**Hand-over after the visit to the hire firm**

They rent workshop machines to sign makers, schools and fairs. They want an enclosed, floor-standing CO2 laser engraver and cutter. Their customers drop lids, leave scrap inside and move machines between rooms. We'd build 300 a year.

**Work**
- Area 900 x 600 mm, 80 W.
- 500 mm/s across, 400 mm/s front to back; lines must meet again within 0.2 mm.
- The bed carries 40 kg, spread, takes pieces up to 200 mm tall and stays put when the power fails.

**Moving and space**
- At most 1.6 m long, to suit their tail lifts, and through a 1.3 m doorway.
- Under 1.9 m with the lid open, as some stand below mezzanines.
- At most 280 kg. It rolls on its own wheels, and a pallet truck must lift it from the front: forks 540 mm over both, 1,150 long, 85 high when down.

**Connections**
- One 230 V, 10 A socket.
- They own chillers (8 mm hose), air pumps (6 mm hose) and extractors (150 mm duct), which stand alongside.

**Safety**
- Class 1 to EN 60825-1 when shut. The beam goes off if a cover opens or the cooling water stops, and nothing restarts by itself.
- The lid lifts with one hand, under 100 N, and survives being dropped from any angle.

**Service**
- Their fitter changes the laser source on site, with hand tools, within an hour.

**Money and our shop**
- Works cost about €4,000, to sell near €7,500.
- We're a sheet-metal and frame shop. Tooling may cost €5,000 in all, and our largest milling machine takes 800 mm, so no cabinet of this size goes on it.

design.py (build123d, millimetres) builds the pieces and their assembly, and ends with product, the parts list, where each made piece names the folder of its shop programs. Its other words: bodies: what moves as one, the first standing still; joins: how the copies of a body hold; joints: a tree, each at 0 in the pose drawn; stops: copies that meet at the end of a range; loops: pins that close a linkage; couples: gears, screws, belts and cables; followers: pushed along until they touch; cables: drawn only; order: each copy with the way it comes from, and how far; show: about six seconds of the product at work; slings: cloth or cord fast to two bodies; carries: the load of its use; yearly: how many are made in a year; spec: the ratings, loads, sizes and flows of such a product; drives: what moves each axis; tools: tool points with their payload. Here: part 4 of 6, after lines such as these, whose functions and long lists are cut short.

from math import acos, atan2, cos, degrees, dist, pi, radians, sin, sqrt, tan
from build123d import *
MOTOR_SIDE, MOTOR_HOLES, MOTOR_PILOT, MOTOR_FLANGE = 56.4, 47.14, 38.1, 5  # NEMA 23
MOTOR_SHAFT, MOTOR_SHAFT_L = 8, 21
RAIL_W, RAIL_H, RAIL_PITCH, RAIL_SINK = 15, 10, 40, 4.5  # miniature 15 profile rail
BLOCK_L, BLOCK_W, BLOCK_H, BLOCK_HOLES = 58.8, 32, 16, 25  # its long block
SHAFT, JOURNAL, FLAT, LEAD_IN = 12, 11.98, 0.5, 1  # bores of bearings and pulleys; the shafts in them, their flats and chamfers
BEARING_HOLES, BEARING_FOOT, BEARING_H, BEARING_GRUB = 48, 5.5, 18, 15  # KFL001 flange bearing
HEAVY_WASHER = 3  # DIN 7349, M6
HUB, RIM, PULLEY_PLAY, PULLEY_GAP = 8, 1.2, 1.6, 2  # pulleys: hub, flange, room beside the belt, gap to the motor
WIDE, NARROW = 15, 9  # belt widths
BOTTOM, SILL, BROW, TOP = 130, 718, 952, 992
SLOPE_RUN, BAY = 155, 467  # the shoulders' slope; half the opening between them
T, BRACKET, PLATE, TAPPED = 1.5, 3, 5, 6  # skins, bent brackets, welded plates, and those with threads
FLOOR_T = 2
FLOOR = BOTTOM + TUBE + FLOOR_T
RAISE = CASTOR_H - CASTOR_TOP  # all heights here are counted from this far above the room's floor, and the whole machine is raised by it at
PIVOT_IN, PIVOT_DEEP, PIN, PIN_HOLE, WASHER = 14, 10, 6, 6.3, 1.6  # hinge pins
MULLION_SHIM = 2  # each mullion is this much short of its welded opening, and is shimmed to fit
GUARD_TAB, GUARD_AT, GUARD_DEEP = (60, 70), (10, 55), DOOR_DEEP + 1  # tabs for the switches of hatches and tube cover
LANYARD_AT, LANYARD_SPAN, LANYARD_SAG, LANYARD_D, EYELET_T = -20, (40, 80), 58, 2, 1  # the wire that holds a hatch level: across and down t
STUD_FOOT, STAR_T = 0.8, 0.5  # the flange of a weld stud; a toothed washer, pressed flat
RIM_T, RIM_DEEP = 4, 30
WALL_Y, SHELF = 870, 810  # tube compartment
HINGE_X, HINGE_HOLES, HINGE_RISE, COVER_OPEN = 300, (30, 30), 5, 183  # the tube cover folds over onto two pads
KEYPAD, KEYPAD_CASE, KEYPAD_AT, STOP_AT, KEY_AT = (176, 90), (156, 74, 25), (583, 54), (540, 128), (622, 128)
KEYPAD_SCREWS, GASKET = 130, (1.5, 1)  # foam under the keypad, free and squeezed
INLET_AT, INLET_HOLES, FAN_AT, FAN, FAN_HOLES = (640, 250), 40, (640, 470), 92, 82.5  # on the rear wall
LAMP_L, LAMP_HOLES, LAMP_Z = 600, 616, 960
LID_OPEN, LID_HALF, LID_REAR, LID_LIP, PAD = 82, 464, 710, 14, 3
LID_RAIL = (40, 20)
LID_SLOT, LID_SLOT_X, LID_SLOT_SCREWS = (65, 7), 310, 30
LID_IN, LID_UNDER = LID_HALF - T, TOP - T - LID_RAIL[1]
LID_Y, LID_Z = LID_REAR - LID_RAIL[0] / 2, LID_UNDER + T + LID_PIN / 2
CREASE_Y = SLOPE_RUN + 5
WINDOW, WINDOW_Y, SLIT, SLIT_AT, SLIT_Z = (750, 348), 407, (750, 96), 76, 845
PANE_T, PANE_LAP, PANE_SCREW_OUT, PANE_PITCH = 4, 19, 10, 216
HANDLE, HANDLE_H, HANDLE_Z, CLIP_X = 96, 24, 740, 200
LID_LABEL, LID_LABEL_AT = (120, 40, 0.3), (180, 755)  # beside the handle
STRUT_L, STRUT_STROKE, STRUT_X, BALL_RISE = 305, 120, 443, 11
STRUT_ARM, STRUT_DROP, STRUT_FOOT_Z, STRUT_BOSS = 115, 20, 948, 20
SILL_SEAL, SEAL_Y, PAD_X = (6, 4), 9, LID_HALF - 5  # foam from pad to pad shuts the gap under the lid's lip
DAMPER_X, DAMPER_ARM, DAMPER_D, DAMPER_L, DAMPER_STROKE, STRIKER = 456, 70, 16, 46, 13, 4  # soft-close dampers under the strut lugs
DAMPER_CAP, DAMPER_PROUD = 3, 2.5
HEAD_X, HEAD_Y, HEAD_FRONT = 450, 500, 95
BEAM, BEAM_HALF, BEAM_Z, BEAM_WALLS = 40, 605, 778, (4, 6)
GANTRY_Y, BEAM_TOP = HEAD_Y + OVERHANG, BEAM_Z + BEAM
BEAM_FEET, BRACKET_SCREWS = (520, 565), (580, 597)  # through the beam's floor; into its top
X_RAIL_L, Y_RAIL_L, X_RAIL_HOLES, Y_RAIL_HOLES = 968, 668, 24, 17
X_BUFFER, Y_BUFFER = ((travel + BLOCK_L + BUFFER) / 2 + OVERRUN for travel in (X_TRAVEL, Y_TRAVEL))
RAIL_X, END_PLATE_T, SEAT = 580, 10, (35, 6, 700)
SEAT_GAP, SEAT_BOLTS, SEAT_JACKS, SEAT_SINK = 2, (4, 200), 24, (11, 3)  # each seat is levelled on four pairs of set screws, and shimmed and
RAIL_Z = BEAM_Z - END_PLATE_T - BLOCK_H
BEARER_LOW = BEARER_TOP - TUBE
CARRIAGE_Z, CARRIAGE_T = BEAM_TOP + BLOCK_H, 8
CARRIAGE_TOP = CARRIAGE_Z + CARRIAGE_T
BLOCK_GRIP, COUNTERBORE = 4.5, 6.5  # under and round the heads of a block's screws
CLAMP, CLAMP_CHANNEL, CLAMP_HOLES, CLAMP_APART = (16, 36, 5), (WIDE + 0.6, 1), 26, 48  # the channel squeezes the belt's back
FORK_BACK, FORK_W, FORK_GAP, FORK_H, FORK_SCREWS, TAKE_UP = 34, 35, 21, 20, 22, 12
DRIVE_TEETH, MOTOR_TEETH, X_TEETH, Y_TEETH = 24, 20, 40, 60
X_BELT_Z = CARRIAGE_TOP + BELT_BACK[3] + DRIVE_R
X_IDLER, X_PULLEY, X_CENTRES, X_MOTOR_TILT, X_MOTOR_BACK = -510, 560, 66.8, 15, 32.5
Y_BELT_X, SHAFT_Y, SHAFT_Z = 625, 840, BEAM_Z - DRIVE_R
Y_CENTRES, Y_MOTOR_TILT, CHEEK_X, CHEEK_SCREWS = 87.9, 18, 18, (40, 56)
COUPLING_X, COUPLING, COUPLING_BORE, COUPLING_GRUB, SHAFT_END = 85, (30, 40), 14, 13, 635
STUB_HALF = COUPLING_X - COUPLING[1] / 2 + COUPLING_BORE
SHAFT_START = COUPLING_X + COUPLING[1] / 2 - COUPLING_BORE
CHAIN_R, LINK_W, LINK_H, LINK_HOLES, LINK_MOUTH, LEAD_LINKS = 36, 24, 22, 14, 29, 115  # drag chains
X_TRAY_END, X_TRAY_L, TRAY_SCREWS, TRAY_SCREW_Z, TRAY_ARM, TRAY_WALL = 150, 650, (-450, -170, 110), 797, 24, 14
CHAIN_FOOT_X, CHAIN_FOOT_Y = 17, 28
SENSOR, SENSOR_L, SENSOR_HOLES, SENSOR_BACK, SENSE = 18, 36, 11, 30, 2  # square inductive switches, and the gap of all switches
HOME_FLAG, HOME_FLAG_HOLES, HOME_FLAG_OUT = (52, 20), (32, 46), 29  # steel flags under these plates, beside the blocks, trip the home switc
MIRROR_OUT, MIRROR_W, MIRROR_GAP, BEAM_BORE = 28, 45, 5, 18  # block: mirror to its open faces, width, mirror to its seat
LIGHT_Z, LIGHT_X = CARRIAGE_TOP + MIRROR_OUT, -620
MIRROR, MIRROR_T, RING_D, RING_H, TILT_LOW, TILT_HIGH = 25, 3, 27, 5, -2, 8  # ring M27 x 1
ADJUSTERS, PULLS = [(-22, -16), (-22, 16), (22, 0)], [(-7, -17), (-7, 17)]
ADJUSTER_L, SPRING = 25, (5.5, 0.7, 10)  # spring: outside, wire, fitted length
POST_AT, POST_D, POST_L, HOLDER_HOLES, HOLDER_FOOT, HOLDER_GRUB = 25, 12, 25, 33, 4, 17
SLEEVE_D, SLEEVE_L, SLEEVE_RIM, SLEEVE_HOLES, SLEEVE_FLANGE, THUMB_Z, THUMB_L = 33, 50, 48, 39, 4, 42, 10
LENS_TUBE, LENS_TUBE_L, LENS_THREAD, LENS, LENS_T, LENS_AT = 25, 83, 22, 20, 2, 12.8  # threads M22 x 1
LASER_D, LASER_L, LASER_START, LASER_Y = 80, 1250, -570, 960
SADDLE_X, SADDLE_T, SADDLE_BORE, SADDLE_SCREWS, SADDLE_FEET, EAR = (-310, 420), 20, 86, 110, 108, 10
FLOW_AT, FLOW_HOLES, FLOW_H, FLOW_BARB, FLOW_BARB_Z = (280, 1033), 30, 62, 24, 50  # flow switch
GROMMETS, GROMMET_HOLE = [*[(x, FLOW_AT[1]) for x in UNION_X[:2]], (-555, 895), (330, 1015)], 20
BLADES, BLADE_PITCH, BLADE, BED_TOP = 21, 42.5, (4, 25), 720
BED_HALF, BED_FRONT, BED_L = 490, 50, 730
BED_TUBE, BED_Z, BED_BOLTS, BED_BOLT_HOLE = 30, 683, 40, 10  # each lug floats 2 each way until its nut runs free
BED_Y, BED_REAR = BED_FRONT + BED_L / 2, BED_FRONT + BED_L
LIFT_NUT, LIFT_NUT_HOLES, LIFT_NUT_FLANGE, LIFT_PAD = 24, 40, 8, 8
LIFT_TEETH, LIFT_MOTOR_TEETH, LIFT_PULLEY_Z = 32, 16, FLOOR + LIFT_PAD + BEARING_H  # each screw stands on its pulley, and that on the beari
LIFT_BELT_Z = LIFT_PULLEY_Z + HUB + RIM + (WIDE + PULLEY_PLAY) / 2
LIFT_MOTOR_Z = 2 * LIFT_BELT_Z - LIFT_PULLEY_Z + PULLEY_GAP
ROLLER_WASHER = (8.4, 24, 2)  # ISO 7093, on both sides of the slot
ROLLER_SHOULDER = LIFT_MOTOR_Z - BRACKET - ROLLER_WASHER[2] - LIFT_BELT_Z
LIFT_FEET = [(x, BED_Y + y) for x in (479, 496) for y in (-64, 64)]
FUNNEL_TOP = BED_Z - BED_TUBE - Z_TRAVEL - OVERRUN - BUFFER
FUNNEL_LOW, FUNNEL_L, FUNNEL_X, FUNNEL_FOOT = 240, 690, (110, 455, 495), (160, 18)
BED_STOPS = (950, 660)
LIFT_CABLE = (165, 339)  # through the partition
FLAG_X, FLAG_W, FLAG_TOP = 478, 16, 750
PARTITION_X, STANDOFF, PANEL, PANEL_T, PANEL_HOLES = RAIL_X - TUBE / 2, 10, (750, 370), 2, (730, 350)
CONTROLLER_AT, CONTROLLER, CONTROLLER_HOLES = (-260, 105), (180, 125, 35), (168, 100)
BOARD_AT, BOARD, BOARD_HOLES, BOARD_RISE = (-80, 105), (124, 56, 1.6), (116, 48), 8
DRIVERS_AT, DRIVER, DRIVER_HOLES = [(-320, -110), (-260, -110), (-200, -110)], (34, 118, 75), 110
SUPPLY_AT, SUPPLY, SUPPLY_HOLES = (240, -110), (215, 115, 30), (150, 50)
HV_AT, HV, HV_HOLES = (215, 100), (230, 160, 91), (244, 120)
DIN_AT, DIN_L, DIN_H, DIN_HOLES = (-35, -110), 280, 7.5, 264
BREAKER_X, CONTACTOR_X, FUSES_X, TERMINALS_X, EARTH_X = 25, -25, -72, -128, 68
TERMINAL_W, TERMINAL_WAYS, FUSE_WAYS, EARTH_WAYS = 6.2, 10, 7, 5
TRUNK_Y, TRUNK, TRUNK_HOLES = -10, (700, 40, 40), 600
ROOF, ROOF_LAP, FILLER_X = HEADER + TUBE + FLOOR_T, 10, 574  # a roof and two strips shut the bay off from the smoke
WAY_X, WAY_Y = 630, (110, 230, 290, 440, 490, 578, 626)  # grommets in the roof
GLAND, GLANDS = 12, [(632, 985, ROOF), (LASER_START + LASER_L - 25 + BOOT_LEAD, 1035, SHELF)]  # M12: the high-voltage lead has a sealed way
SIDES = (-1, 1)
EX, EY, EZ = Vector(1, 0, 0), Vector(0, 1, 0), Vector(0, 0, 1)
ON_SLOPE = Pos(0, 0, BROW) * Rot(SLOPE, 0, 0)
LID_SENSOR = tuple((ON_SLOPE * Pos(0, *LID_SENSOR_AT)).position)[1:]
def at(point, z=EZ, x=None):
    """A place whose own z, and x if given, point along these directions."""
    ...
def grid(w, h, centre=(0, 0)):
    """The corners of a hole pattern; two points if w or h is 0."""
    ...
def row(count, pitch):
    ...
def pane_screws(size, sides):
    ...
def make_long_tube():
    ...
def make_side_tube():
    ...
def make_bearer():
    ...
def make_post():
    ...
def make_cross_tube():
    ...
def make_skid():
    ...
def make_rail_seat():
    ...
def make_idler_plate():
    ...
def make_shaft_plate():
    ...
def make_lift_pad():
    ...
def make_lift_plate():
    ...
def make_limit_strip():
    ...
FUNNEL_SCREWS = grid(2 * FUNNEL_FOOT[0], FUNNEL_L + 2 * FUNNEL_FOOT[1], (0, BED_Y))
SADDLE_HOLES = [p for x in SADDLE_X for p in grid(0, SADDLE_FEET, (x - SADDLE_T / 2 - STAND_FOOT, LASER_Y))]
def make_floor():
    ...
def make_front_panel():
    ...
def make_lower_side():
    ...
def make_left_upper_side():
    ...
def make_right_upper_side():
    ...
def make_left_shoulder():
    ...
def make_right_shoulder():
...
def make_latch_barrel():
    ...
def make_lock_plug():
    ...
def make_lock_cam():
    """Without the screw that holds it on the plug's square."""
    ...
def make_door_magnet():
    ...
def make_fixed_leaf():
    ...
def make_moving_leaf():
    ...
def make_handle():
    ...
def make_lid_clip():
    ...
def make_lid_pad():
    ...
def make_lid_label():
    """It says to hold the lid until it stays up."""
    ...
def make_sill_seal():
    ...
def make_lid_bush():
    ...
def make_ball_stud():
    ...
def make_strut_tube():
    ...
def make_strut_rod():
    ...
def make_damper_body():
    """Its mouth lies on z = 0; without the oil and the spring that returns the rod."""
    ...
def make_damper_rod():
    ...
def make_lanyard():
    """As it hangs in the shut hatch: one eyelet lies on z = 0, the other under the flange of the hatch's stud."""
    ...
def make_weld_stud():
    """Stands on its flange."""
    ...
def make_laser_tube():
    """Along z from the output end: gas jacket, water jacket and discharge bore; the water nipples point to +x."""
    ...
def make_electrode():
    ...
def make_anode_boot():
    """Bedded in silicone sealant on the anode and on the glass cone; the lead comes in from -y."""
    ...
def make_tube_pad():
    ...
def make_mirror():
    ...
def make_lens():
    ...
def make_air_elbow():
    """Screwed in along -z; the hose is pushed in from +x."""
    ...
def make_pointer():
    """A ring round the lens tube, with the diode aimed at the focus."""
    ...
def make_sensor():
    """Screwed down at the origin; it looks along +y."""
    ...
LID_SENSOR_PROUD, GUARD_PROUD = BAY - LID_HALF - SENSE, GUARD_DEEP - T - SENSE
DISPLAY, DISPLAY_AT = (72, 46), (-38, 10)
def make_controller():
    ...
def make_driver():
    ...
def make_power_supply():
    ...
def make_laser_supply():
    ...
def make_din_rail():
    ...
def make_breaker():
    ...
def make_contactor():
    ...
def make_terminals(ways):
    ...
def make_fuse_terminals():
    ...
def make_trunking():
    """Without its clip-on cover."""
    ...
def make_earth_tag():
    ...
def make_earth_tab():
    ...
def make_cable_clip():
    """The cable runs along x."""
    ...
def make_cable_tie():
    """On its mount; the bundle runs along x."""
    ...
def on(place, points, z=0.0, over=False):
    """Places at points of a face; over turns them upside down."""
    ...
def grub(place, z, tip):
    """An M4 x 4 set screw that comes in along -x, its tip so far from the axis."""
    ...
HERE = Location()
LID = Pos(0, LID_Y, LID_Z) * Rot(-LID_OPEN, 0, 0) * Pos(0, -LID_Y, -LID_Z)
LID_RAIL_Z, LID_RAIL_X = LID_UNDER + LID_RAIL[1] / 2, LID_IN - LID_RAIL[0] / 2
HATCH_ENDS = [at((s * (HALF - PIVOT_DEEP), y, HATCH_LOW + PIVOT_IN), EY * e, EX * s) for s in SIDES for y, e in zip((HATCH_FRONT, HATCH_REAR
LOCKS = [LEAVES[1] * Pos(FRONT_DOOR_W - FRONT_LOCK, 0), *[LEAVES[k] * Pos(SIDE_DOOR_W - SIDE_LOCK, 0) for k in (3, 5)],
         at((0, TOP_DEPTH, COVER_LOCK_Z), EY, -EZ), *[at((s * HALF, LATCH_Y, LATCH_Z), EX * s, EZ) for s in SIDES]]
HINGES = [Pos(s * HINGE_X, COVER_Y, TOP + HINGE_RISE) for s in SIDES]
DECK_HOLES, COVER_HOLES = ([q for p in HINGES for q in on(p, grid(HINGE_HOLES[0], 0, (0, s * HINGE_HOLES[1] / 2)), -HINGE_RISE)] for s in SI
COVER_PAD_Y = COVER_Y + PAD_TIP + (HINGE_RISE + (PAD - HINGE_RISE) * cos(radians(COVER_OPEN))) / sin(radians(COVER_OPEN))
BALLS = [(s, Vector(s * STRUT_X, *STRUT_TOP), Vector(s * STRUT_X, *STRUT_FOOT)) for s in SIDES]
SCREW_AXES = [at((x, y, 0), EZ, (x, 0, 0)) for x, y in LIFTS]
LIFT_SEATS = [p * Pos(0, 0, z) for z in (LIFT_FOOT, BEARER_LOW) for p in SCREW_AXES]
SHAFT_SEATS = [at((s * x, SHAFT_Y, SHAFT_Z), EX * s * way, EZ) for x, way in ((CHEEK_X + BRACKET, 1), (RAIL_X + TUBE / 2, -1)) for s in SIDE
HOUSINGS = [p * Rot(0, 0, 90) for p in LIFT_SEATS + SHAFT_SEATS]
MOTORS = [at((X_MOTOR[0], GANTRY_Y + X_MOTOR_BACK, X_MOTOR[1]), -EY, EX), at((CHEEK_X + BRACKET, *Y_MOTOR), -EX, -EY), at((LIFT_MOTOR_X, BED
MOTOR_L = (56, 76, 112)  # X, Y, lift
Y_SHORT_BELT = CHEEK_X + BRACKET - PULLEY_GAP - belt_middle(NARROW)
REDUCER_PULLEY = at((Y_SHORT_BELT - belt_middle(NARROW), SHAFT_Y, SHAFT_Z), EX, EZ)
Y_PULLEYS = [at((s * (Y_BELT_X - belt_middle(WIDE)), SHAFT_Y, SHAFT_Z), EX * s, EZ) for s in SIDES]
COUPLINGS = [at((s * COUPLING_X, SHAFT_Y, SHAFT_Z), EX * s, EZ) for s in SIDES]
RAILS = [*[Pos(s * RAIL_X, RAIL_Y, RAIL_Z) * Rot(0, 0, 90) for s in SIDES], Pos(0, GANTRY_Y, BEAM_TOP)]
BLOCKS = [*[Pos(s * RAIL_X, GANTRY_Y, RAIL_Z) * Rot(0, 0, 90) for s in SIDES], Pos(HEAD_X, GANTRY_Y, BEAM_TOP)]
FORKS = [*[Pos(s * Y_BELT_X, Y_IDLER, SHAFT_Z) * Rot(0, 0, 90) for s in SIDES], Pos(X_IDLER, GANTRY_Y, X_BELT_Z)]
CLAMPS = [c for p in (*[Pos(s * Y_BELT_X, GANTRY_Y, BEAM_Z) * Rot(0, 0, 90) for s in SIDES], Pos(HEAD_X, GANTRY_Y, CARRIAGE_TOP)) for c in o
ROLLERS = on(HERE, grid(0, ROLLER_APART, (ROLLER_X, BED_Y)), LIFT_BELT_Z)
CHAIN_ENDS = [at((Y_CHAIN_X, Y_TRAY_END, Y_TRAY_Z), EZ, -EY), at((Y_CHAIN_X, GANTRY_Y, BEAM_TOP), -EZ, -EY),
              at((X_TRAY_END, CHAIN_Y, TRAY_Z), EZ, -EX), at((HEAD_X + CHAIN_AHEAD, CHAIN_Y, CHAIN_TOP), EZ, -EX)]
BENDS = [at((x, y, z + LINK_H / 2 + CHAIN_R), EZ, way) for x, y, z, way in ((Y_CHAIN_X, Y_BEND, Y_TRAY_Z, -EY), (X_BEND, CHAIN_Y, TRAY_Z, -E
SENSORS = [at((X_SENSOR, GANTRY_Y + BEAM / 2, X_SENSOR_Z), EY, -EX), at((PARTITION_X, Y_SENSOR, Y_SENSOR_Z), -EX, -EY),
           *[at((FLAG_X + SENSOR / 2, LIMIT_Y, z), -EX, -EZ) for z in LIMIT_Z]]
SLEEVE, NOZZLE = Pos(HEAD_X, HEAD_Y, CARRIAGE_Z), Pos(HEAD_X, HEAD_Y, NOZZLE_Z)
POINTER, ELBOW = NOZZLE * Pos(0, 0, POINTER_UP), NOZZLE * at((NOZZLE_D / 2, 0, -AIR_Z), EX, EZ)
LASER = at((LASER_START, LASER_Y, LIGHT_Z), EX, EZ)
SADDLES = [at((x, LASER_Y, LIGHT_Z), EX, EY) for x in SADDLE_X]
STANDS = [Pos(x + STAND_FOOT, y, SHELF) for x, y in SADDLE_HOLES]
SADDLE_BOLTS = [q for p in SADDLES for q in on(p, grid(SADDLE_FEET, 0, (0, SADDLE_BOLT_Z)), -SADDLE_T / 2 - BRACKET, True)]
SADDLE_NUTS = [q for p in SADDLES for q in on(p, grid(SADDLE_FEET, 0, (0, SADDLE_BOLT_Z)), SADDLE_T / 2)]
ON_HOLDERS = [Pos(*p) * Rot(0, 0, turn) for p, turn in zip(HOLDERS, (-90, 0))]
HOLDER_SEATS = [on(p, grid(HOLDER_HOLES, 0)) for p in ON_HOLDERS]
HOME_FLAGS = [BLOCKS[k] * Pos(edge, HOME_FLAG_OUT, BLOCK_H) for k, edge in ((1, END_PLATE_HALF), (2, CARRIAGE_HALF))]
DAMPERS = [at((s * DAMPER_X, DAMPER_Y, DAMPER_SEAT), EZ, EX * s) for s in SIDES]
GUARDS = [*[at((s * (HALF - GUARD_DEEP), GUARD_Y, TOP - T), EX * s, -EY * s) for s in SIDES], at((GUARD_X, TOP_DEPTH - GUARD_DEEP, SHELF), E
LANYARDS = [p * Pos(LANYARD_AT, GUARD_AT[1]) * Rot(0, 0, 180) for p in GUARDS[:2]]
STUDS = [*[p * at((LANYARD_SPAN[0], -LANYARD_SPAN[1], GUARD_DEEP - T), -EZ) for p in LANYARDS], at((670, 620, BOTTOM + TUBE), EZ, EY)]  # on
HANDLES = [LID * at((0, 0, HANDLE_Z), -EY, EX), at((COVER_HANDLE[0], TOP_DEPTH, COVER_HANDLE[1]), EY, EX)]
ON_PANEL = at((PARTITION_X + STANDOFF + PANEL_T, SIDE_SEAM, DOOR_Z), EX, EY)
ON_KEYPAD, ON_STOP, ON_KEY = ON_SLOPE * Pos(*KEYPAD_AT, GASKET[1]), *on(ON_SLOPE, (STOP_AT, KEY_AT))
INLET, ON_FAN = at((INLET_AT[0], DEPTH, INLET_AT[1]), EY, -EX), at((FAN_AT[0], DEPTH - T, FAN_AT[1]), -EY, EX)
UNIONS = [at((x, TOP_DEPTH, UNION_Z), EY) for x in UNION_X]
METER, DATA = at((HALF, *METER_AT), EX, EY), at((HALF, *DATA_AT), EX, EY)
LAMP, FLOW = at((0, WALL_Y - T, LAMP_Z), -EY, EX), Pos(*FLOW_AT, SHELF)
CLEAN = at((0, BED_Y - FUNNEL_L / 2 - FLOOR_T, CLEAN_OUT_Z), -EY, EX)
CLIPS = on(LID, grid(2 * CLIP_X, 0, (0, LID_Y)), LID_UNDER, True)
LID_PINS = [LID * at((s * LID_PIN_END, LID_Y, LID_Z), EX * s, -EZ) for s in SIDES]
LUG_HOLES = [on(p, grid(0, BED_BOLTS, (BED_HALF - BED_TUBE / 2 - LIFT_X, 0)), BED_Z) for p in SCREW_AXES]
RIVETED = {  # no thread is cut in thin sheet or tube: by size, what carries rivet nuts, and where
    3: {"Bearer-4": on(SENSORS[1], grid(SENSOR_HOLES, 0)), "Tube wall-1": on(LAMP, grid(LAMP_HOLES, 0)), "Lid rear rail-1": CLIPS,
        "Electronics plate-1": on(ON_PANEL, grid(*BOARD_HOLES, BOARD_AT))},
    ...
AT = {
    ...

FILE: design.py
    "Hatch pin": [p * Pos(0, 0, -7) for p in HATCH_ENDS],
    "Lanyard": LANYARDS,
    "Lanyard screw": [p * Pos(0, 0, EYELET_T) for p in LANYARDS],
    "Stud nut": [p * Pos(0, 0, STUD_FOOT + z) for p, z in zip(STUDS, (EYELET_T, EYELET_T, EYELET_T + STAR_T))],
    "Lock barrel": LOCKS[:4],
    "Latch barrel": LOCKS[4:],
    "Lock plug": LOCKS[:4],
    "Latch plug": LOCKS[4:],
    "Lock cam": LOCKS[:4],
    "Latch cam": LOCKS[4:],
    "Lock nut": [p * Pos(0, 0, -T - 3) for p in LOCKS],
    "Tube cover": [HERE],
    "Fixed leaf": HINGES,
    "Moving leaf": HINGES,
    "Hinge screw": [p * Pos(0, 0, 2) for p in DECK_HOLES + COVER_HOLES],
    "Cover pad": on(HERE, grid(2 * HINGE_X, 0, (0, COVER_PAD_Y)), TOP, True),

    "Lid skin": [LID],
    "Lid cheek": on(LID, grid(2 * LID_HALF - T, 0)),
    "Lid rear rail": [LID * Pos(0, LID_Y, LID_RAIL_Z)],
    "Lid side rail": [LID * Pos(s * LID_RAIL_X, (CREASE_Y + LID_REAR - LID_RAIL[0]) / 2, LID_RAIL_Z) * Rot(0, 0, -90 * s) for s in SIDES],
    "Lid crease rail": [LID * Pos(0, CREASE_Y + LID_RAIL[0] / 2, LID_RAIL_Z)],
    "Lid slope rail": [LID * ON_SLOPE * Pos(s * LID_RAIL_X, SLIT_AT + 10, LID_RAIL_Z - TOP) * Rot(0, 0, -90 * s) for s in SIDES],
    "Strut lug": on(LID, grid(2 * (STRUT_X + BALL_RISE) + TAPPED, 0, (0, LID_Y - STRUT_ARM)), LID_Z - STRUT_DROP),
    "Main window": [LID * PANES[0][0] * Pos(0, 0, -T)],
    "Narrow window": [LID * place * Pos(0, 0, -T) for place, _, _ in PANES[1:]],
    "Window screw": [q for p, size, sides in PANES for q in on(LID * p, pane_screws(size, sides))],
    "Window washer": [q for p, size, sides in PANES for q in on(LID * p, pane_screws(size, sides), -T - PANE_T, True)],
    "Window nut": [q for p, size, sides in PANES for q in on(LID * p, pane_screws(size, sides), -T - PANE_T - 0.8, True)],
    "Handle": HANDLES,
    "Handle screw": [q for p in HANDLES for q in on(p, grid(HANDLE, 0), -T, True)],
    "Lid label": [LID * at((LID_LABEL_AT[0], 0, LID_LABEL_AT[1]), -EY, EX)],
    "Lid clip": CLIPS,
    "Clip screw": [p * Pos(0, 0, 2) for p in CLIPS],
    "Lid pin": LID_PINS,
    "Pin washer": LID_PINS,
    "Pin end screw": [p * Pos(0, 0, WASHER) for p in LID_PINS],
    "Lid pin screw": on(LID, [p for s in SIDES for p in grid(LID_SLOT_SCREWS, 0, (s * LID_SLOT_X, LID_Y))], LID_UNDER, True),
    "Lid bush": [at((s * (BAY + RIM_T), LID_Y, LID_Z), EX * s) for s in SIDES],
    "Lid pad": on(HERE, grid(2 * PAD_X, 0, (0, SEAL_Y)), SILL, True),
    "Sill seal": [Pos(0, SEAL_Y, SILL)],
    "Damper body": [p * Pos(0, 0, DAMPER_PROUD) for p in DAMPERS],
    "Damper rod": [p * Pos(0, 0, DAMPER_PROUD) for p in DAMPERS],
    "Damper nut": [p * Pos(0, 0, -TAPPED - 5) * Rot(0, 0, 30) for p in DAMPERS],
    "Strut tube": [at(top, foot - top, -EX * s) for s, top, foot in BALLS],
    "Strut rod": [at(foot, top - foot, -EX * s) for s, top, foot in BALLS],
    "Ball stud": [at(ball + EX * s * BALL_RISE, -EX * s) for s, *ends in BALLS for ball in ends],

    "Bed long tube": on(HERE, grid(0, BED_L - BED_TUBE, (0, BED_Y)), BED_Z - BED_TUBE / 2),
    "Bed side tube": on(HERE, grid(2 * BED_HALF - BED_TUBE, 0, (0, BED_Y)), BED_Z - BED_TUBE / 2),
    "Comb": on(HERE, grid(0, BED_L - 2 * BED_TUBE - BRACKET, (0, BED_Y)), BED_TOP - BLADE[1]),
    "Blade": [Pos(x, BED_Y, BED_TOP - BLADE[1]) for x in row(BLADES, BLADE_PITCH)],
    "Blade stop": on(HERE, grid(0, BED_L + FLOOR_T, (0, BED_Y)), BED_Z + 2),
    "Bed flag": [Pos(FLAG_X, BED_REAR + BRACKET, 0)],
    "Nut lug": [p * Pos(0, 0, BED_Z) for p in SCREW_AXES],
    "Bed washer": [p * Pos(0, 0, PLATE) for pair in LUG_HOLES for p in pair],
    "Bed bolt": [p * Pos(0, 0, PLATE + HEAVY_WASHER) for pair in LUG_HOLES for p in pair],
    "Lift screw": SCREW_AXES,
    "Lift nut": [p * Pos(0, 0, BED_Z) for p in SCREW_AXES],
    "Lift nut screw": [q for p in SCREW_AXES for q in on(p, grid(0, LIFT_NUT_HOLES), BED_Z + PLATE)],
    "Lift pulley": [p * Pos(0, 0, LIFT_PULLEY_Z) for p in SCREW_AXES],
    "Lift belt": [Pos(0, 0, LIFT_BELT_Z)],
    "Lift motor bracket": [Pos(0, BED_Y, 0)],
    "Lift bracket screw": on(HERE, LIFT_FEET, FLOOR + BRACKET),
    "Tension roller": ROLLERS,
    "Roller axle": ROLLERS,
    "Roller washer": [p * Pos(0, 0, z) for z in (ROLLER_SHOULDER, LIFT_MOTOR_Z - LIFT_BELT_Z) for p in ROLLERS],
    "Axle screw": [*[p * Pos(0, 0, LIFT_MOTOR_Z + ROLLER_WASHER[2] - LIFT_BELT_Z) for p in ROLLERS], at((X_PULLEY, GANTRY_Y + X_MOTOR_BACK, X_BELT_Z), EY)],
    "Funnel": [Pos(0, BED_Y, 0)],
    "Funnel front": [Pos(0, BED_Y - FUNNEL_L / 2, 0)],
    "Funnel rear": [Pos(0, BED_Y + FUNNEL_L / 2, 0) * Rot(0, 0, 180)],
    "Funnel screw": on(HERE, FUNNEL_SCREWS, FLOOR + FLOOR_T),
    "Clean out cover": [CLEAN],
    "Thumb screw": [*on(CLEAN, CLEAN_OUT_HOLES, T), SLEEVE * at((0, 0.04 - LENS_TUBE / 2 - THUMB_L, -THUMB_Z), -EY)],
    "Buffer": [*[q for p in RAILS[:2] for q in on(p, grid(2 * Y_BUFFER, 0))], *on(RAILS[2], grid(2 * X_BUFFER, 0)), *on(HERE, grid(*BED_STOPS, (0, BED_Y)), FUNNEL_TOP)],
    "Buffer nut": on(HERE, grid(*BED_STOPS, (0, BED_Y)), FUNNEL_TOP - FLOOR_T, True),

    "Bearing housing": HOUSINGS,
    "Bearing ring": LIFT_SEATS + SHAFT_SEATS,
    "Bearing grub": [grub(p, BEARING_GRUB, SHAFT / 2 - FLAT) for p in LIFT_SEATS + SHAFT_SEATS],
    "Foot bearing screw": [q for p in HOUSINGS[:4] for q in on(p, grid(BEARING_HOLES, 0), BEARING_FOOT)],
    "Bearing screw": [q for p in HOUSINGS[4:8] + HOUSINGS[10:] for q in on(p, grid(BEARING_HOLES, 0), BEARING_FOOT)],
    "Cheek bolt": [q for p in HOUSINGS[8:10] for q in on(p, grid(BEARING_HOLES, 0), BEARING_FOOT)],
    "Cheek nut": [q for p in HOUSINGS[8:10] for q in on(p, grid(BEARING_HOLES, 0), -BRACKET, True)],
    "X motor": MOTORS[:1],
    "X rotor": MOTORS[:1],
    "Y motor": MOTORS[1:2],
    "Y rotor": MOTORS[1:2],
    "Lift motor": MOTORS[2:],
    "Lift rotor": MOTORS[2:],
    "Motor screw": [q for p in MOTORS for q in on(p, grid(MOTOR_HOLES, MOTOR_HOLES), -MOTOR_FLANGE, True)],
    "Motor nut": [q for p in MOTORS for q in on(p, grid(MOTOR_HOLES, MOTOR_HOLES), BRACKET)],
    "Motor pulley": [p * Pos(0, 0, PULLEY_GAP) for p in MOTORS[:2]],
    "Lift motor pulley": [MOTORS[2] * Pos(0, 0, PULLEY_GAP)],
    "Motor grub": [grub(p, PULLEY_GAP + HUB / 2, MOTOR_SHAFT / 2 - FLAT) for p in MOTORS],
    "Pulley grub": [grub(p, HUB / 2, SHAFT / 2 - FLAT) for p in (*[a * Pos(0, 0, LIFT_PULLEY_Z) for a in SCREW_AXES], *Y_PULLEYS, REDUCER_PULLEY)],

    "Reducer cheek": [Pos(-CHEEK_X, 2 * SHAFT_Y, 0) * Rot(0, 0, 180)],
    "Reducer motor cheek": [Pos(CHEEK_X, 0, 0)],
    "Cheek screw": [Pos(s * x, SHAFT_Y, BEARER_LOW + BRACKET) for s in SIDES for x in CHEEK_SCREWS],
    "Reducer shaft": [Pos(-STUB_HALF, SHAFT_Y, SHAFT_Z)],
    "Reducer pulley": [REDUCER_PULLEY],
    "Y motor belt": [at((Y_SHORT_BELT, 0, 0), EX, EY)],
    "Coupling": COUPLINGS,
    "Coupling grub": [grub(p, s * COUPLING_GRUB, SHAFT / 2 - FLAT) for s in SIDES for p in COUPLINGS],
    "Half shaft": [at((s * SHAFT_START, SHAFT_Y, SHAFT_Z), EZ, EX * s) for s in SIDES],
    "Y pulley": Y_PULLEYS,
    "Y belt": [at((s * Y_BELT_X, 0, 0), EX, EY) for s in SIDES],
    "Y rail": RAILS[:2],
    "Y block": BLOCKS[:2],
    "Y rail screw": [p * Pos(x, 0, RAIL_H - RAIL_SINK) for p in RAILS[:2] for x in row(Y_RAIL_HOLES, RAIL_PITCH)],
    "Idler fork": FORKS,
    "Idler": [p * Rot(90, 0, 0) for p in FORKS],
    "Idler bearing": [p * Rot(90, 0, 0) for p in FORKS],
    "Idler screw": [p * at((0, -FORK_W / 2, 0), -EY) for p in FORKS],
    "Tension screw": [p * at((-FORK_BACK - TAKE_UP - t, y, 0), -EX) for p, t in zip(FORKS, (PLATE, PLATE, BRACKET)) for y in row(2, FORK_SCREWS)],
    "Tension nut": [p * at((-FORK_BACK - TAKE_UP, y, 0), EX) for p in FORKS for y in row(2, FORK_SCREWS)],
    "Belt clamp": CLAMPS,
    "Clamp screw": [q for p in CLAMPS for q in on(p, grid(0, CLAMP_HOLES), CLAMP[2])],

    "End plate": [at((s * RAIL_X, GANTRY_Y, RAIL_Z + BLOCK_H), EZ, EX * s) for s in SIDES],
    "Block screw": [q for p in BLOCKS for q in on(p, grid(BLOCK_HOLES, BLOCK_HOLES), BLOCK_H + BLOCK_GRIP)],
    "Gantry beam": [Pos(0, GANTRY_Y, BEAM_Z + BEAM / 2)],
    "Beam bolt": [Pos(s * x, GANTRY_Y, BEAM_Z + BEAM_WALLS[1]) for s in SIDES for x in BEAM_FEET],
    "Bracket screw": [Pos(s * x, GANTRY_Y, BEAM_TOP + BRACKET) for s in SIDES for x in BRACKET_SCREWS],
    "X rail": RAILS[2:],
    "X block": BLOCKS[2:],
    "X rail screw": [RAILS[2] * Pos(x, 0, RAIL_H - RAIL_SINK) for x in row(X_RAIL_HOLES, RAIL_PITCH)],
    "X drive bracket": [Pos(0, GANTRY_Y, 0)],
    "X idler bracket": [Pos(0, GANTRY_Y, 0)],
    "X step pulley": [at((X_PULLEY, GANTRY_Y, X_BELT_Z), EY)],
    "X pulley axle": [at((X_PULLEY, GANTRY_Y, X_BELT_Z), EY)],
    "X belt": [at((0, GANTRY_Y, 0), -EY, EX)],
    "X motor belt": [at((0, GANTRY_Y + X_SHORT_BELT, 0), -EY, EX)],
    "X chain tray": CHAIN_ENDS[2:3],
    "Tray screw": [at((x, GANTRY_Y + BEAM / 2 + FLOOR_T, TRAY_SCREW_Z), EY) for x in TRAY_SCREWS],
    "Chain end": CHAIN_ENDS,
    "Chain bend": BENDS,

    "Chain end screw": [q for p in CHAIN_ENDS for q in on(p, grid(0, LINK_HOLES), 2)],
    "Chain end nut": [q for p, t in zip(CHAIN_ENDS, (FLOOR_T, BRACKET, FLOOR_T, FLOOR_T)) for q in on(p, grid(0, LINK_HOLES), -t, True)],
    "Sensor": SENSORS,
    "Sensor screw": [q for p in SENSORS for q in on(p, grid(SENSOR_HOLES, 0), SENSOR - 1)],
    "Home flag": HOME_FLAGS,
    "Flag screw": [q for p in HOME_FLAGS for q in on(p, [(-back, 0) for back in HOME_FLAG_HOLES], -T, True)],

    "Carriage plate": [Pos(HEAD_X, GANTRY_Y, CARRIAGE_Z)],
    "Chain bracket": [Pos(HEAD_X, GANTRY_Y, 0)],
    "Chain bracket screw": on(HERE, grid(LINK_HOLES, 0, (HEAD_X + CHAIN_FOOT_X, GANTRY_Y + CHAIN_FOOT_Y)), CARRIAGE_TOP + FLOOR_T),
    "Head sleeve": [SLEEVE],
    "Sleeve screw": on(SLEEVE, grid(0, SLEEVE_HOLES), -SLEEVE_FLANGE, True),
    "Lens tube": [NOZZLE],
    "Lens": [NOZZLE * Pos(0, 0, LENS_AT)],
    "Lens ring": [NOZZLE * Pos(0, 0, LENS_AT - RING_H)],
    "Nozzle": [NOZZLE],
    "Air elbow": [ELBOW],
    "Pointer": [POINTER],
    "Pointer grub": [grub(POINTER * Rot(0, 0, -90), 0, LENS_TUBE / 2 - 0.04)],
    "Mirror block": MOUNTS,
    "Mirror plate": MOUNTS,
    "Mirror": MOUNTS,
    "Mirror ring": [p * Pos(0, 0, MIRROR_T) for p in MOUNTS],
    "Adjuster": [q for p in MOUNTS for q in on(p, ADJUSTERS, ADJUSTER_L - MIRROR_GAP)],
    "Adjuster nut": [q for p in MOUNTS for q in on(p, ADJUSTERS, TILT_HIGH)],
    "Mirror spring": [q for p in MOUNTS for q in on(p, PULLS, TILT_HIGH)],
    "Spring screw": [q for p in MOUNTS for q in on(p, PULLS, TILT_HIGH + SPRING[2])],
    "Mirror post": [p * POST_ON_BLOCK for p in MOUNTS[:2]],
    "Post holder": ON_HOLDERS,
    "Post grub": [grub(p * Rot(0, 0, -90), HOLDER_GRUB, POST_D / 2 - 0.025) for p in ON_HOLDERS],
    "Holder washer": [p * Pos(0, 0, HOLDER_FOOT) for pair in HOLDER_SEATS for p in pair],
    "Holder screw": [p * Pos(0, 0, HOLDER_FOOT + 0.8) for pair in HOLDER_SEATS for p in pair],
    "Laser tube": [LASER],
    "Electrode": [LASER * Pos(0, 0, 25) * Rot(180, 0, 0), LASER * Pos(0, 0, LASER_L - 25)],
    "Anode boot": [LASER * Pos(0, 0, LASER_L - 25)],
    "Tube pad": SADDLES,
    "Tube saddle": SADDLES,
    "Tube cap": SADDLES,
    "Tube stand": STANDS,
    "Stand washer": [*on(HERE, SADDLE_HOLES, SHELF + BRACKET), *SADDLE_BOLTS, *SADDLE_NUTS],
    "Stand screw": on(HERE, SADDLE_HOLES, SHELF + BRACKET + 1),
    "Saddle screw": [p * Pos(0, 0, 1) for p in SADDLE_BOLTS],
    "Saddle nut": [p * Pos(0, 0, 1) for p in SADDLE_NUTS],
    "Tube cap screw": [Pos(x, y, LIGHT_Z + 2 * EAR) for u in SADDLE_X for x, y in grid(0, SADDLE_SCREWS, (u, LASER_Y))],

    "Electronics plate": [ON_PANEL],
    "Plate standoff": RIVETED[5]["Partition-1"],
    "Plate screw": on(ON_PANEL, grid(*PANEL_HOLES)),
    "Controller": on(ON_PANEL, [CONTROLLER_AT]),
    "Driver": on(ON_PANEL, DRIVERS_AT),
    "Supply carrier": on(ON_PANEL, [SUPPLY_AT]),
    "Power supply": on(ON_PANEL, [SUPPLY_AT], PANEL_T),
    "Supply screw": on(ON_PANEL, grid(*SUPPLY_HOLES, SUPPLY_AT), over=True),
    "Laser supply": on(ON_PANEL, [HV_AT]),
    "Trunking": on(ON_PANEL, [(0, TRUNK_Y)]),
    "DIN rail": on(ON_PANEL, [DIN_AT]),
    "Breaker": on(ON_PANEL, [(BREAKER_X, DIN_AT[1])]),
    "Contactor": on(ON_PANEL, [(CONTACTOR_X, DIN_AT[1])]),
    "Terminals": on(ON_PANEL, [(TERMINALS_X, DIN_AT[1])]),
    "Fuse terminals": on(ON_PANEL, [(FUSES_X, DIN_AT[1])]),
    "Earth terminals": on(ON_PANEL, [(EARTH_X, DIN_AT[1])]),
    "Earth tag": [STUDS[2] * Pos(0, 0, STUD_FOOT)],
    "Earth washer": [STUDS[2] * Pos(0, 0, STUD_FOOT + EYELET_T)],
    "Device screw": [*on(ON_PANEL, DEVICE_SCREWS, 2), *on(ON_PANEL, DIN_SCREWS, 1)],
    "Interlock board": on(ON_PANEL, [BOARD_AT], BOARD_RISE),
    "Board standoff": on(ON_PANEL, grid(*BOARD_HOLES, BOARD_AT)),
    "Board screw": on(ON_PANEL, grid(*BOARD_HOLES, BOARD_AT), BOARD_RISE + BOARD[2]),
    "Keypad gasket": on(ON_SLOPE, [KEYPAD_AT]),
    "Keypad": [ON_KEYPAD],
    "Display": on(ON_KEYPAD, [DISPLAY_AT], 4),
    "Keypad clamp": [ON_KEYPAD * Rot(0, 0, turn) * Pos(KEYPAD_SCREWS / 2, 0, -KEYPAD_CASE[2]) for turn in (0, 180)],
    "Keypad screw": on(ON_KEYPAD, grid(KEYPAD_SCREWS, 0), -KEYPAD_CASE[2] - FLOOR_T, True),
    "Stop body": [ON_STOP],
    "Stop head": [ON_STOP],
    "Stop contacts": [ON_STOP * Pos(0, 0, -T)],
    "Key switch": [ON_KEY],
    "Switch key": [ON_KEY],
    "Key contacts": [ON_KEY * Pos(0, 0, -T)],
    "Lid sensor": [at((s * (BAY - LID_SENSOR_PROUD), *LID_SENSOR), EX * s, EY) for s in SIDES],
    "Guard sensor": [p * at((*GUARD_AT, GUARD_PROUD), -EZ) for p in GUARDS],
    "Work light": [LAMP],
    "Light screw": on(LAMP, grid(LAMP_HOLES, 0), 2),
    "Meter": [METER],
    "Meter nut": [METER * Pos(0, 0, -T - 5)],
    "Data socket": [DATA],
    "Socket nut": [DATA * Pos(0, 0, -T - 5)],
    "Mains inlet": [INLET],
    "Inlet screw": on(INLET, grid(INLET_HOLES, 0), 2),
    "Inlet nut": on(INLET, grid(INLET_HOLES, 0), -T, True),
    "Fan": [ON_FAN],
    "Fan screw": on(ON_FAN, grid(FAN_HOLES, FAN_HOLES), -T, True),
    "Fan nut": on(ON_FAN, grid(FAN_HOLES, FAN_HOLES), 25),
    "Water union": UNIONS[:2],
    "Air union": UNIONS[2:],
    "Union nut": [p * Pos(0, 0, -T - 5) for p in UNIONS],
    "Flow switch": [FLOW],
    "Flow switch screw": on(FLOW, grid(0, FLOW_HOLES), 2),
    "Shelf grommet": on(HERE, GROMMETS, SHELF),
    "Partition grommet": [at((PARTITION_X, *LIFT_CABLE), EX), *[Pos(WAY_X, y, ROOF) for y in WAY_Y]],
    "Gland": [Pos(*p) for p in GLANDS],
    "Gland nut": [Pos(*p) * Pos(0, 0, -t - 5) for p, t in zip(GLANDS, (FLOOR_T, BRACKET))],
}


def placed(name, piece):
    return [Pos(0, 0, RAISE) * place * piece for place in AT[name]]


if __name__ == "__main__":
    assembly = Compound(children=[
        *placed("Long tube", make_long_tube()),  # Long tube
        *placed("Side tube", make_side_tube()),  # Side tube
        *placed("Bearer", make_bearer()),  # Bearer
        *placed("Post", make_post()),  # Post
        *placed("Cross tube", make_cross_tube()),  # Cross tube
        *placed("Skid", make_skid()),  # Skid
        *placed("Rail seat", make_rail_seat()),  # Rail seat
        *placed("Seat bolt", make_button_screw(5, 16)),  # Seat bolt
        *placed("Seat jack", make_set_screw(4, 8)),  # Seat jack
        *placed("Seat shim", make_washer(5.3, 15, SEAT_GAP)),  # Seat shim
        *placed("Idler plate", make_idler_plate()),  # Idler plate
        *placed("Shaft plate", make_shaft_plate()),  # Shaft plate
        *placed("Lift pad", make_lift_pad()),  # Lift pad
        *placed("Lift plate", make_lift_plate()),  # Lift plate
        *placed("Limit strip", make_limit_strip()),  # Limit strip
        *placed("Floor", make_floor()),  # Floor
        *placed("Front panel", make_front_panel()),  # Front panel
        *placed("Lower side", make_lower_side()),  # Lower side
        *placed("Left upper side", make_left_upper_side()),  # Left upper side
        *placed("Right upper side", make_right_upper_side()),  # Right upper side
        *placed("Left shoulder", make_left_shoulder()),  # Left shoulder
        *placed("Right shoulder", make_right_shoulder()),  # Right shoulder
        *placed("Shoulder rim", make_shoulder_rim()),  # Shoulder rim
        *placed("Strut boss", make_strut_boss()),  # Strut boss
        *placed("Damper lug", make_damper_lug()),  # Damper lug
        *placed("Guard tab", make_guard_tab()),  # Guard tab
        *placed("Rear panel", make_rear_panel()),  # Rear panel
        *placed("Drain hood", make_drain_hood()),  # Drain hood
        *placed("Left rear wing", make_left_rear_wing()),  # Left rear wing
        *placed("Right rear wing", make_right_rear_wing()),  # Right rear wing
        *placed("Deck", make_deck()),  # Deck
        *placed("Tube wall", make_tube_wall()),  # Tube wall
        *placed("Tube shelf", make_tube_shelf()),  # Tube shelf
        *placed("Partition", make_partition()),  # Partition
        *placed("Bay roof", make_bay_roof()),  # Bay roof
        *placed("Bay filler", make_bay_filler()),  # Bay filler
        *placed("Y chain tray", make_y_chain_tray()),  # Y chain tray
        *placed("Tray bracket", make_tray_bracket()),  # Tray bracket
        *placed("Port strip", make_port_strip()),  # Port strip
        *placed("Hatch lug", make_hatch_lug()),  # Hatch lug
        *placed("Keeper", make_keeper()),  # Keeper
        *placed("Exhaust duct", make_exhaust_duct()),  # Exhaust duct
        *placed("Rivet nut M3", make_rivet_nut(3)),  # Rivet nut M3
        *placed("Rivet nut M4", make_rivet_nut(4)),  # Rivet nut M4
        *placed("Rivet nut M5", make_rivet_nut(5)),  # Rivet nut M5
        *placed("Rivet nut M6", make_rivet_nut(6)),  # Rivet nut M6
        *placed("Rivet nut M8", make_rivet_nut(8)),  # Rivet nut M8
        *placed("Earth tab", make_earth_tab()),  # Earth tab
        *placed("Weld stud", make_weld_stud()),  # Weld stud
        *placed("Cable clip", make_cable_clip()),  # Cable clip
        *placed("Cable tie", make_cable_tie()),  # Cable tie
        *placed("Castor plate", make_castor_plate()),  # Castor plate
        *placed("Castor fork", make_castor_fork()),  # Castor fork
        *placed("Castor wheel", make_castor_wheel()),  # Castor wheel
        *placed("Brake castor plate", make_castor_plate()),  # Brake castor plate
        *placed("Brake castor fork", make_brake_castor_fork()),  # Brake castor fork
        *placed("Brake castor wheel", make_castor_wheel()),  # Brake castor wheel
        *placed("Castor screw", make_hex_screw(8, 16)),  # Castor screw
        *placed("Port cover", make_port_cover()),  # Port cover
        *placed("Port screw", make_button_screw(4, 6)),  # Port screw
        *placed("Service cover", make_service_cover()),  # Service cover
        *placed("Service screw", make_button_screw(4, 10)),  # Service screw
        *placed("Front door", make_front_door()),  # Front door
        *placed("Front lock door", make_front_lock_door()),  # Front lock door
        *placed("Side door", make_side_door()),  # Side door
        *placed("Side lock door", make_side_lock_door()),  # Side lock door
        *placed("Door tongue", make_door_tongue()),  # Door tongue
        *placed("Door pin", make_spring_pin(50)),  # Door pin
        *placed("Door washer", make_washer(6.4, 12, WASHER)),  # Door washer
        *placed("Mullion", make_mullion()),  # Mullion
        *placed("Mullion screw", make_cap_screw(5, 16)),  # Mullion screw
        *placed("Mullion shim", make_washer(5.3, 15, MULLION_SHIM)),  # Mullion shim
        *placed("Door magnet", make_door_magnet()),  # Door magnet
        *placed("Magnet nut", make_nylon_nut(4)),  # Magnet nut
        *placed("Left hatch", make_left_hatch()),  # Left hatch
        *placed("Right hatch", make_right_hatch()),  # Right hatch
        *placed("Hatch pin", make_spring_pin(16)),  # Hatch pin
        *placed("Lanyard", make_lanyard()),  # Lanyard
        *placed("Lanyard screw", make_button_screw(4, 6)),  # Lanyard screw
        *placed("Stud nut", make_nylon_nut(4)),  # Stud nut
        *placed("Lock barrel", make_lock_barrel()),  # Lock barrel
        *placed("Latch barrel", make_latch_barrel()),  # Latch barrel
        *placed("Lock plug", make_lock_plug()),  # Lock plug
        *placed("Latch plug", make_lock_plug()),  # Latch plug
        *placed("Lock cam", make_lock_cam()),  # Lock cam
        *placed("Latch cam", make_lock_cam()),  # Latch cam
        *placed("Lock nut", ring_nut(19, 22, 3)),  # Lock nut
        *placed("Tube cover", make_tube_cover()),  # Tube cover
        *placed("Fixed leaf", make_fixed_leaf()),  # Fixed leaf
        *placed("Moving leaf", make_moving_leaf()),  # Moving leaf
        *placed("Hinge screw", make_button_screw(4, 10)),  # Hinge screw
        *placed("Cover pad", make_lid_pad()),  # Cover pad
        *placed("Lid skin", make_lid_skin()),  # Lid skin
        *placed("Lid cheek", make_lid_cheek()),  # Lid cheek
        *placed("Lid rear rail", make_lid_rear_rail()),  # Lid rear rail
        *placed("Lid side rail", make_lid_side_rail()),  # Lid side rail
        *placed("Lid crease rail", make_lid_crease_rail()),  # Lid crease rail
        *placed("Lid slope rail", make_lid_slope_rail()),  # Lid slope rail
        *placed("Strut lug", make_strut_lug()),  # Strut lug
        *placed("Main window", make_main_window()),  # Main window
        *placed("Narrow window", make_narrow_window()),  # Narrow window
        *placed("Window screw", make_button_screw(4, 10)),  # Window screw
        *placed("Window washer", make_washer(4.3, 9, 0.8)),  # Window washer
        *placed("Window nut", make_dome_nut()),  # Window nut
        *placed("Handle", make_handle()),  # Handle
        *placed("Handle screw", make_button_screw(4, 8)),  # Handle screw
        *placed("Lid label", make_lid_label()),  # Lid label
        *placed("Lid clip", make_lid_clip()),  # Lid clip
        *placed("Clip screw", make_button_screw(3, 10)),  # Clip screw
        *placed("Lid pin", make_lid_pin()),  # Lid pin
        *placed("Pin washer", make_washer(6.4, 18, WASHER)),  # Pin washer
        *placed("Pin end screw", make_button_screw(6, 10)),  # Pin end screw
        *placed("Lid pin screw", make_button_screw(6, 12)),  # Lid pin screw
        *placed("Lid bush", make_lid_bush()),  # Lid bush
        *placed("Lid pad", make_lid_pad()),  # Lid pad
        *placed("Sill seal", make_sill_seal()),  # Sill seal
        *placed("Damper body", make_damper_body()),  # Damper body
        *placed("Damper rod", make_damper_rod()),  # Damper rod
        *placed("Damper nut", ring_nut(DAMPER_D, 19, 5)),  # Damper nut
        *placed("Strut tube", make_strut_tube()),  # Strut tube
        *placed("Strut rod", make_strut_rod()),  # Strut rod
        *placed("Ball stud", make_ball_stud()),  # Ball stud
        *placed("Bed long tube", make_bed_long_tube()),  # Bed long tube
        *placed("Bed side tube", make_bed_side_tube()),  # Bed side tube
        *placed("Comb", make_comb()),  # Comb
        *placed("Blade", make_blade()),  # Blade
        *placed("Blade stop", make_blade_stop()),  # Blade stop
        *placed("Bed flag", make_bed_flag()),  # Bed flag
        *placed("Nut lug", make_nut_lug()),  # Nut lug
        *placed("Bed washer", make_washer(6.4, 17, HEAVY_WASHER)),  # Bed washer
        *placed("Bed bolt", make_cap_screw(6, 20)),  # Bed bolt
        *placed("Lift screw", make_lift_screw()),  # Lift screw
        *placed("Lift nut", make_lift_nut()),  # Lift nut
        *placed("Lift nut screw", make_button_screw(5, 12)),  # Lift nut screw
        *placed("Lift pulley", make_pulley(LIFT_TEETH, 5, WIDE, SHAFT)),  # Lift pulley
        *placed("Lift belt", make_lift_belt()),  # Lift belt
        *placed("Lift motor bracket", make_lift_motor_bracket()),  # Lift motor bracket
        *placed("Lift bracket screw", make_cap_screw(5, 12)),  # Lift bracket screw
        *placed("Tension roller", make_tension_roller()),  # Tension roller
        *placed("Roller axle", make_roller_axle()),  # Roller axle
        *placed("Roller washer", make_washer(*ROLLER_WASHER)),  # Roller washer
        *placed("Axle screw", make_cap_screw(8, 16)),  # Axle screw
        *placed("Funnel", make_funnel()),  # Funnel
        *placed("Funnel front", make_funnel_front()),  # Funnel front
        *placed("Funnel rear", make_funnel_rear()),  # Funnel rear
        *placed("Funnel screw", make_cap_screw(5, 12)),  # Funnel screw
        *placed("Clean out cover", make_clean_out_cover()),  # Clean out cover
        *placed("Thumb screw", make_thumb_screw(THUMB_L)),  # Thumb screw
        *placed("Buffer", make_buffer()),  # Buffer
        *placed("Buffer nut", make_nut(4)),  # Buffer nut
        *placed("Bearing housing", make_bearing_housing()),  # Bearing housing
        *placed("Bearing ring", make_bearing_ring()),  # Bearing ring
        *placed("Bearing grub", make_set_screw(4, 4)),  # Bearing grub
        *placed("Foot bearing screw", make_hex_screw(6, 14)),  # Foot bearing screw
        *placed("Bearing screw", make_cap_screw(6, 12)),  # Bearing screw
        *placed("Cheek bolt", make_cap_screw(6, 14)),  # Cheek bolt
        *placed("Cheek nut", make_nut(6)),  # Cheek nut
        *placed("X motor", make_motor(MOTOR_L[0])),  # X motor
        *placed("X rotor", make_rotor(MOTOR_L[0])),  # X rotor
        *placed("Y motor", make_motor(MOTOR_L[1])),  # Y motor
        *placed("Y rotor", make_rotor(MOTOR_L[1])),  # Y rotor
        *placed("Lift motor", make_motor(MOTOR_L[2])),  # Lift motor
        *placed("Lift rotor", make_rotor(MOTOR_L[2])),  # Lift rotor
        *placed("Motor screw", make_cap_screw(5, 16)),  # Motor screw
        *placed("Motor nut", make_nylon_nut(5)),  # Motor nut
        *placed("Motor pulley", make_pulley(MOTOR_TEETH, 3, NARROW, MOTOR_SHAFT)),  # Motor pulley
        *placed("Lift motor pulley", make_pulley(LIFT_MOTOR_TEETH, 5, WIDE, MOTOR_SHAFT)),  # Lift motor pulley
        *placed("Motor grub", make_set_screw(4, 4)),  # Motor grub
        *placed("Pulley grub", make_set_screw(4, 4)),  # Pulley grub
        *placed("Reducer cheek", make_reducer_cheek()),  # Reducer cheek
        *placed("Reducer motor cheek", make_reducer_motor_cheek()),  # Reducer motor cheek
        *placed("Cheek screw", make_cap_screw(5, 12)),  # Cheek screw
        *placed("Reducer shaft", make_reducer_shaft()),  # Reducer shaft
        *placed("Reducer pulley", make_pulley(Y_TEETH, 3, NARROW, SHAFT)),  # Reducer pulley
        *placed("Y motor belt", make_y_motor_belt()),  # Y motor belt
        *placed("Coupling", make_coupling()),  # Coupling
        *placed("Coupling grub", make_set_screw(4, 4)),  # Coupling grub
        *placed("Half shaft", make_half_shaft()),  # Half shaft
        *placed("Y pulley", make_pulley(DRIVE_TEETH, 3, WIDE, SHAFT)),  # Y pulley
        *placed("Y belt", make_y_belt()),  # Y belt
        *placed("Y rail", make_rail(Y_RAIL_L, Y_RAIL_HOLES)),  # Y rail
        *placed("Y block", make_rail_block()),  # Y block
        *placed("Y rail screw", make_cap_screw(3, 10)),  # Y rail screw
        *placed("Idler fork", make_idler_fork()),  # Idler fork
        *placed("Idler", make_idler()),  # Idler
        *placed("Idler bearing", make_idler_bearing()),  # Idler bearing
        *placed("Idler screw", make_button_screw(6, 35)),  # Idler screw
        *placed("Tension screw", make_hex_screw(5, 25)),  # Tension screw
        *placed("Tension nut", make_nut(5)),  # Tension nut
        *placed("Belt clamp", make_belt_clamp()),  # Belt clamp
        *placed("Clamp screw", make_cap_screw(3, 10)),  # Clamp screw
        *placed("End plate", make_end_plate()),  # End plate
        *placed("Block screw", make_cap_screw(3, 8)),  # Block screw
        *placed("Gantry beam", make_gantry_beam()),  # Gantry beam
        *placed("Beam bolt", make_cap_screw(5, 14)),  # Beam bolt
        *placed("Bracket screw", make_cap_screw(5, 12)),  # Bracket screw
        *placed("X rail", make_rail(X_RAIL_L, X_RAIL_HOLES)),  # X rail
        *placed("X block", make_rail_block()),  # X block
        *placed("X rail screw", make_cap_screw(3, 10)),  # X rail screw
        *placed("X drive bracket", make_x_drive_bracket()),  # X drive bracket
        *placed("X idler bracket", make_x_idler_bracket()),  # X idler bracket
        *placed("X step pulley", make_x_step_pulley()),  # X step pulley
        *placed("X pulley axle", make_x_pulley_axle()),  # X pulley axle
        *placed("X belt", make_x_belt()),  # X belt
        *placed("X motor belt", make_x_motor_belt()),  # X motor belt
        *placed("X chain tray", make_x_chain_tray()),  # X chain tray
        *placed("Tray screw", make_button_screw(4, 6)),  # Tray screw
        *placed("Chain end", make_chain_end()),  # Chain end
        *placed("Chain bend", make_chain_bend()),  # Chain bend
        *placed("Chain end screw", make_button_screw(4, 10)),  # Chain end screw
        *placed("Chain end nut", make_nylon_nut(4)),  # Chain end nut
        *placed("Sensor", make_sensor()),  # Sensor
        *placed("Sensor screw", make_cap_screw(3, 25)),  # Sensor screw
        *placed("Home flag", make_home_flag()),  # Home flag
        *placed("Flag screw", make_button_screw(3, 8)),  # Flag screw
        *placed("Carriage plate", make_carriage_plate()),  # Carriage plate
        *placed("Chain bracket", make_chain_bracket()),  # Chain bracket
        *placed("Chain bracket screw", make_cap_screw(4, 8)),  # Chain bracket screw
        *placed("Head sleeve", make_head_sleeve()),  # Head sleeve
        *placed("Sleeve screw", make_cap_screw(3, 20)),  # Sleeve screw
        *placed("Lens tube", make_lens_tube()),  # Lens tube
        *placed("Lens", make_lens()),  # Lens
        *placed("Lens ring", make_lens_ring()),  # Lens ring
        *placed("Nozzle", make_nozzle()),  # Nozzle
        *placed("Air elbow", make_air_elbow()),  # Air elbow
        *placed("Pointer", make_pointer()),  # Pointer
        *placed("Pointer grub", make_set_screw(4, 4)),  # Pointer grub
        *placed("Mirror block", make_mirror_block()),  # Mirror block
        *placed("Mirror plate", make_mirror_plate()),  # Mirror plate
        *placed("Mirror", make_mirror()),  # Mirror
        *placed("Mirror ring", make_mirror_ring()),  # Mirror ring
        *placed("Adjuster", make_thumb_screw(ADJUSTER_L)),  # Adjuster
        *placed("Adjuster nut", make_adjuster_nut()),  # Adjuster nut
        *placed("Mirror spring", make_mirror_spring()),  # Mirror spring
        *placed("Spring screw", make_cap_screw(3, 30)),  # Spring screw
        *placed("Mirror post", make_mirror_post()),  # Mirror post
        *placed("Post holder", make_post_holder()),  # Post holder
        *placed("Post grub", make_set_screw(4, 4)),  # Post grub
        *placed("Holder washer", make_washer(4.3, 9, 0.8)),  # Holder washer
        *placed("Holder screw", make_cap_screw(4, 14)),  # Holder screw
        *placed("Laser tube", make_laser_tube()),  # Laser tube
        *placed("Electrode", make_electrode()),  # Electrode
        *placed("Anode boot", make_anode_boot()),  # Anode boot
        *placed("Tube pad", make_tube_pad()),  # Tube pad
        *placed("Tube saddle", make_tube_saddle()),  # Tube saddle
        *placed("Tube cap", make_tube_cap()),  # Tube cap
        *placed("Tube stand", make_tube_stand()),  # Tube stand
        *placed("Stand washer", make_washer(5.3, 10, 1)),  # Stand washer
        *placed("Stand screw", make_cap_screw(5, 14)),  # Stand screw
        *placed("Saddle screw", make_cap_screw(5, 35)),  # Saddle screw
        *placed("Saddle nut", make_nylon_nut(5)),  # Saddle nut
        *placed("Tube cap screw", make_cap_screw(5, 35)),  # Tube cap screw
        *placed("Electronics plate", make_electronics_plate()),  # Electronics plate
        *placed("Plate standoff", make_standoff(5, 8, STANDOFF)),  # Plate standoff
        *placed("Plate screw", make_cap_screw(5, 8)),  # Plate screw
        *placed("Controller", make_controller()),  # Controller
        *placed("Driver", make_driver()),  # Driver
        *placed("Supply carrier", make_supply_carrier()),  # Supply carrier
        *placed("Power supply", make_power_supply()),  # Power supply
        *placed("Supply screw", make_button_screw(4, 6)),  # Supply screw
        *placed("Laser supply", make_laser_supply()),  # Laser supply
        *placed("Trunking", make_trunking()),  # Trunking
        *placed("DIN rail", make_din_rail()),  # DIN rail
        *placed("Breaker", make_breaker()),  # Breaker
        *placed("Contactor", make_contactor()),  # Contactor
        *placed("Terminals", make_terminals(TERMINAL_WAYS)),  # Terminals
        *placed("Fuse terminals", make_fuse_terminals()),  # Fuse terminals
        *placed("Earth terminals", make_terminals(EARTH_WAYS)),  # Earth terminals
        *placed("Earth tag", make_earth_tag()),  # Earth tag
        *placed("Earth washer", make_washer(4.3, 8, STAR_T)),  # Earth washer
        *placed("Device screw", make_button_screw(4, 10)),  # Device screw
        *placed("Interlock board", make_interlock_board()),  # Interlock board
        *placed("Board standoff", make_standoff(3, 5.5, BOARD_RISE)),  # Board standoff
        *placed("Board screw", make_button_screw(3, 6)),  # Board screw
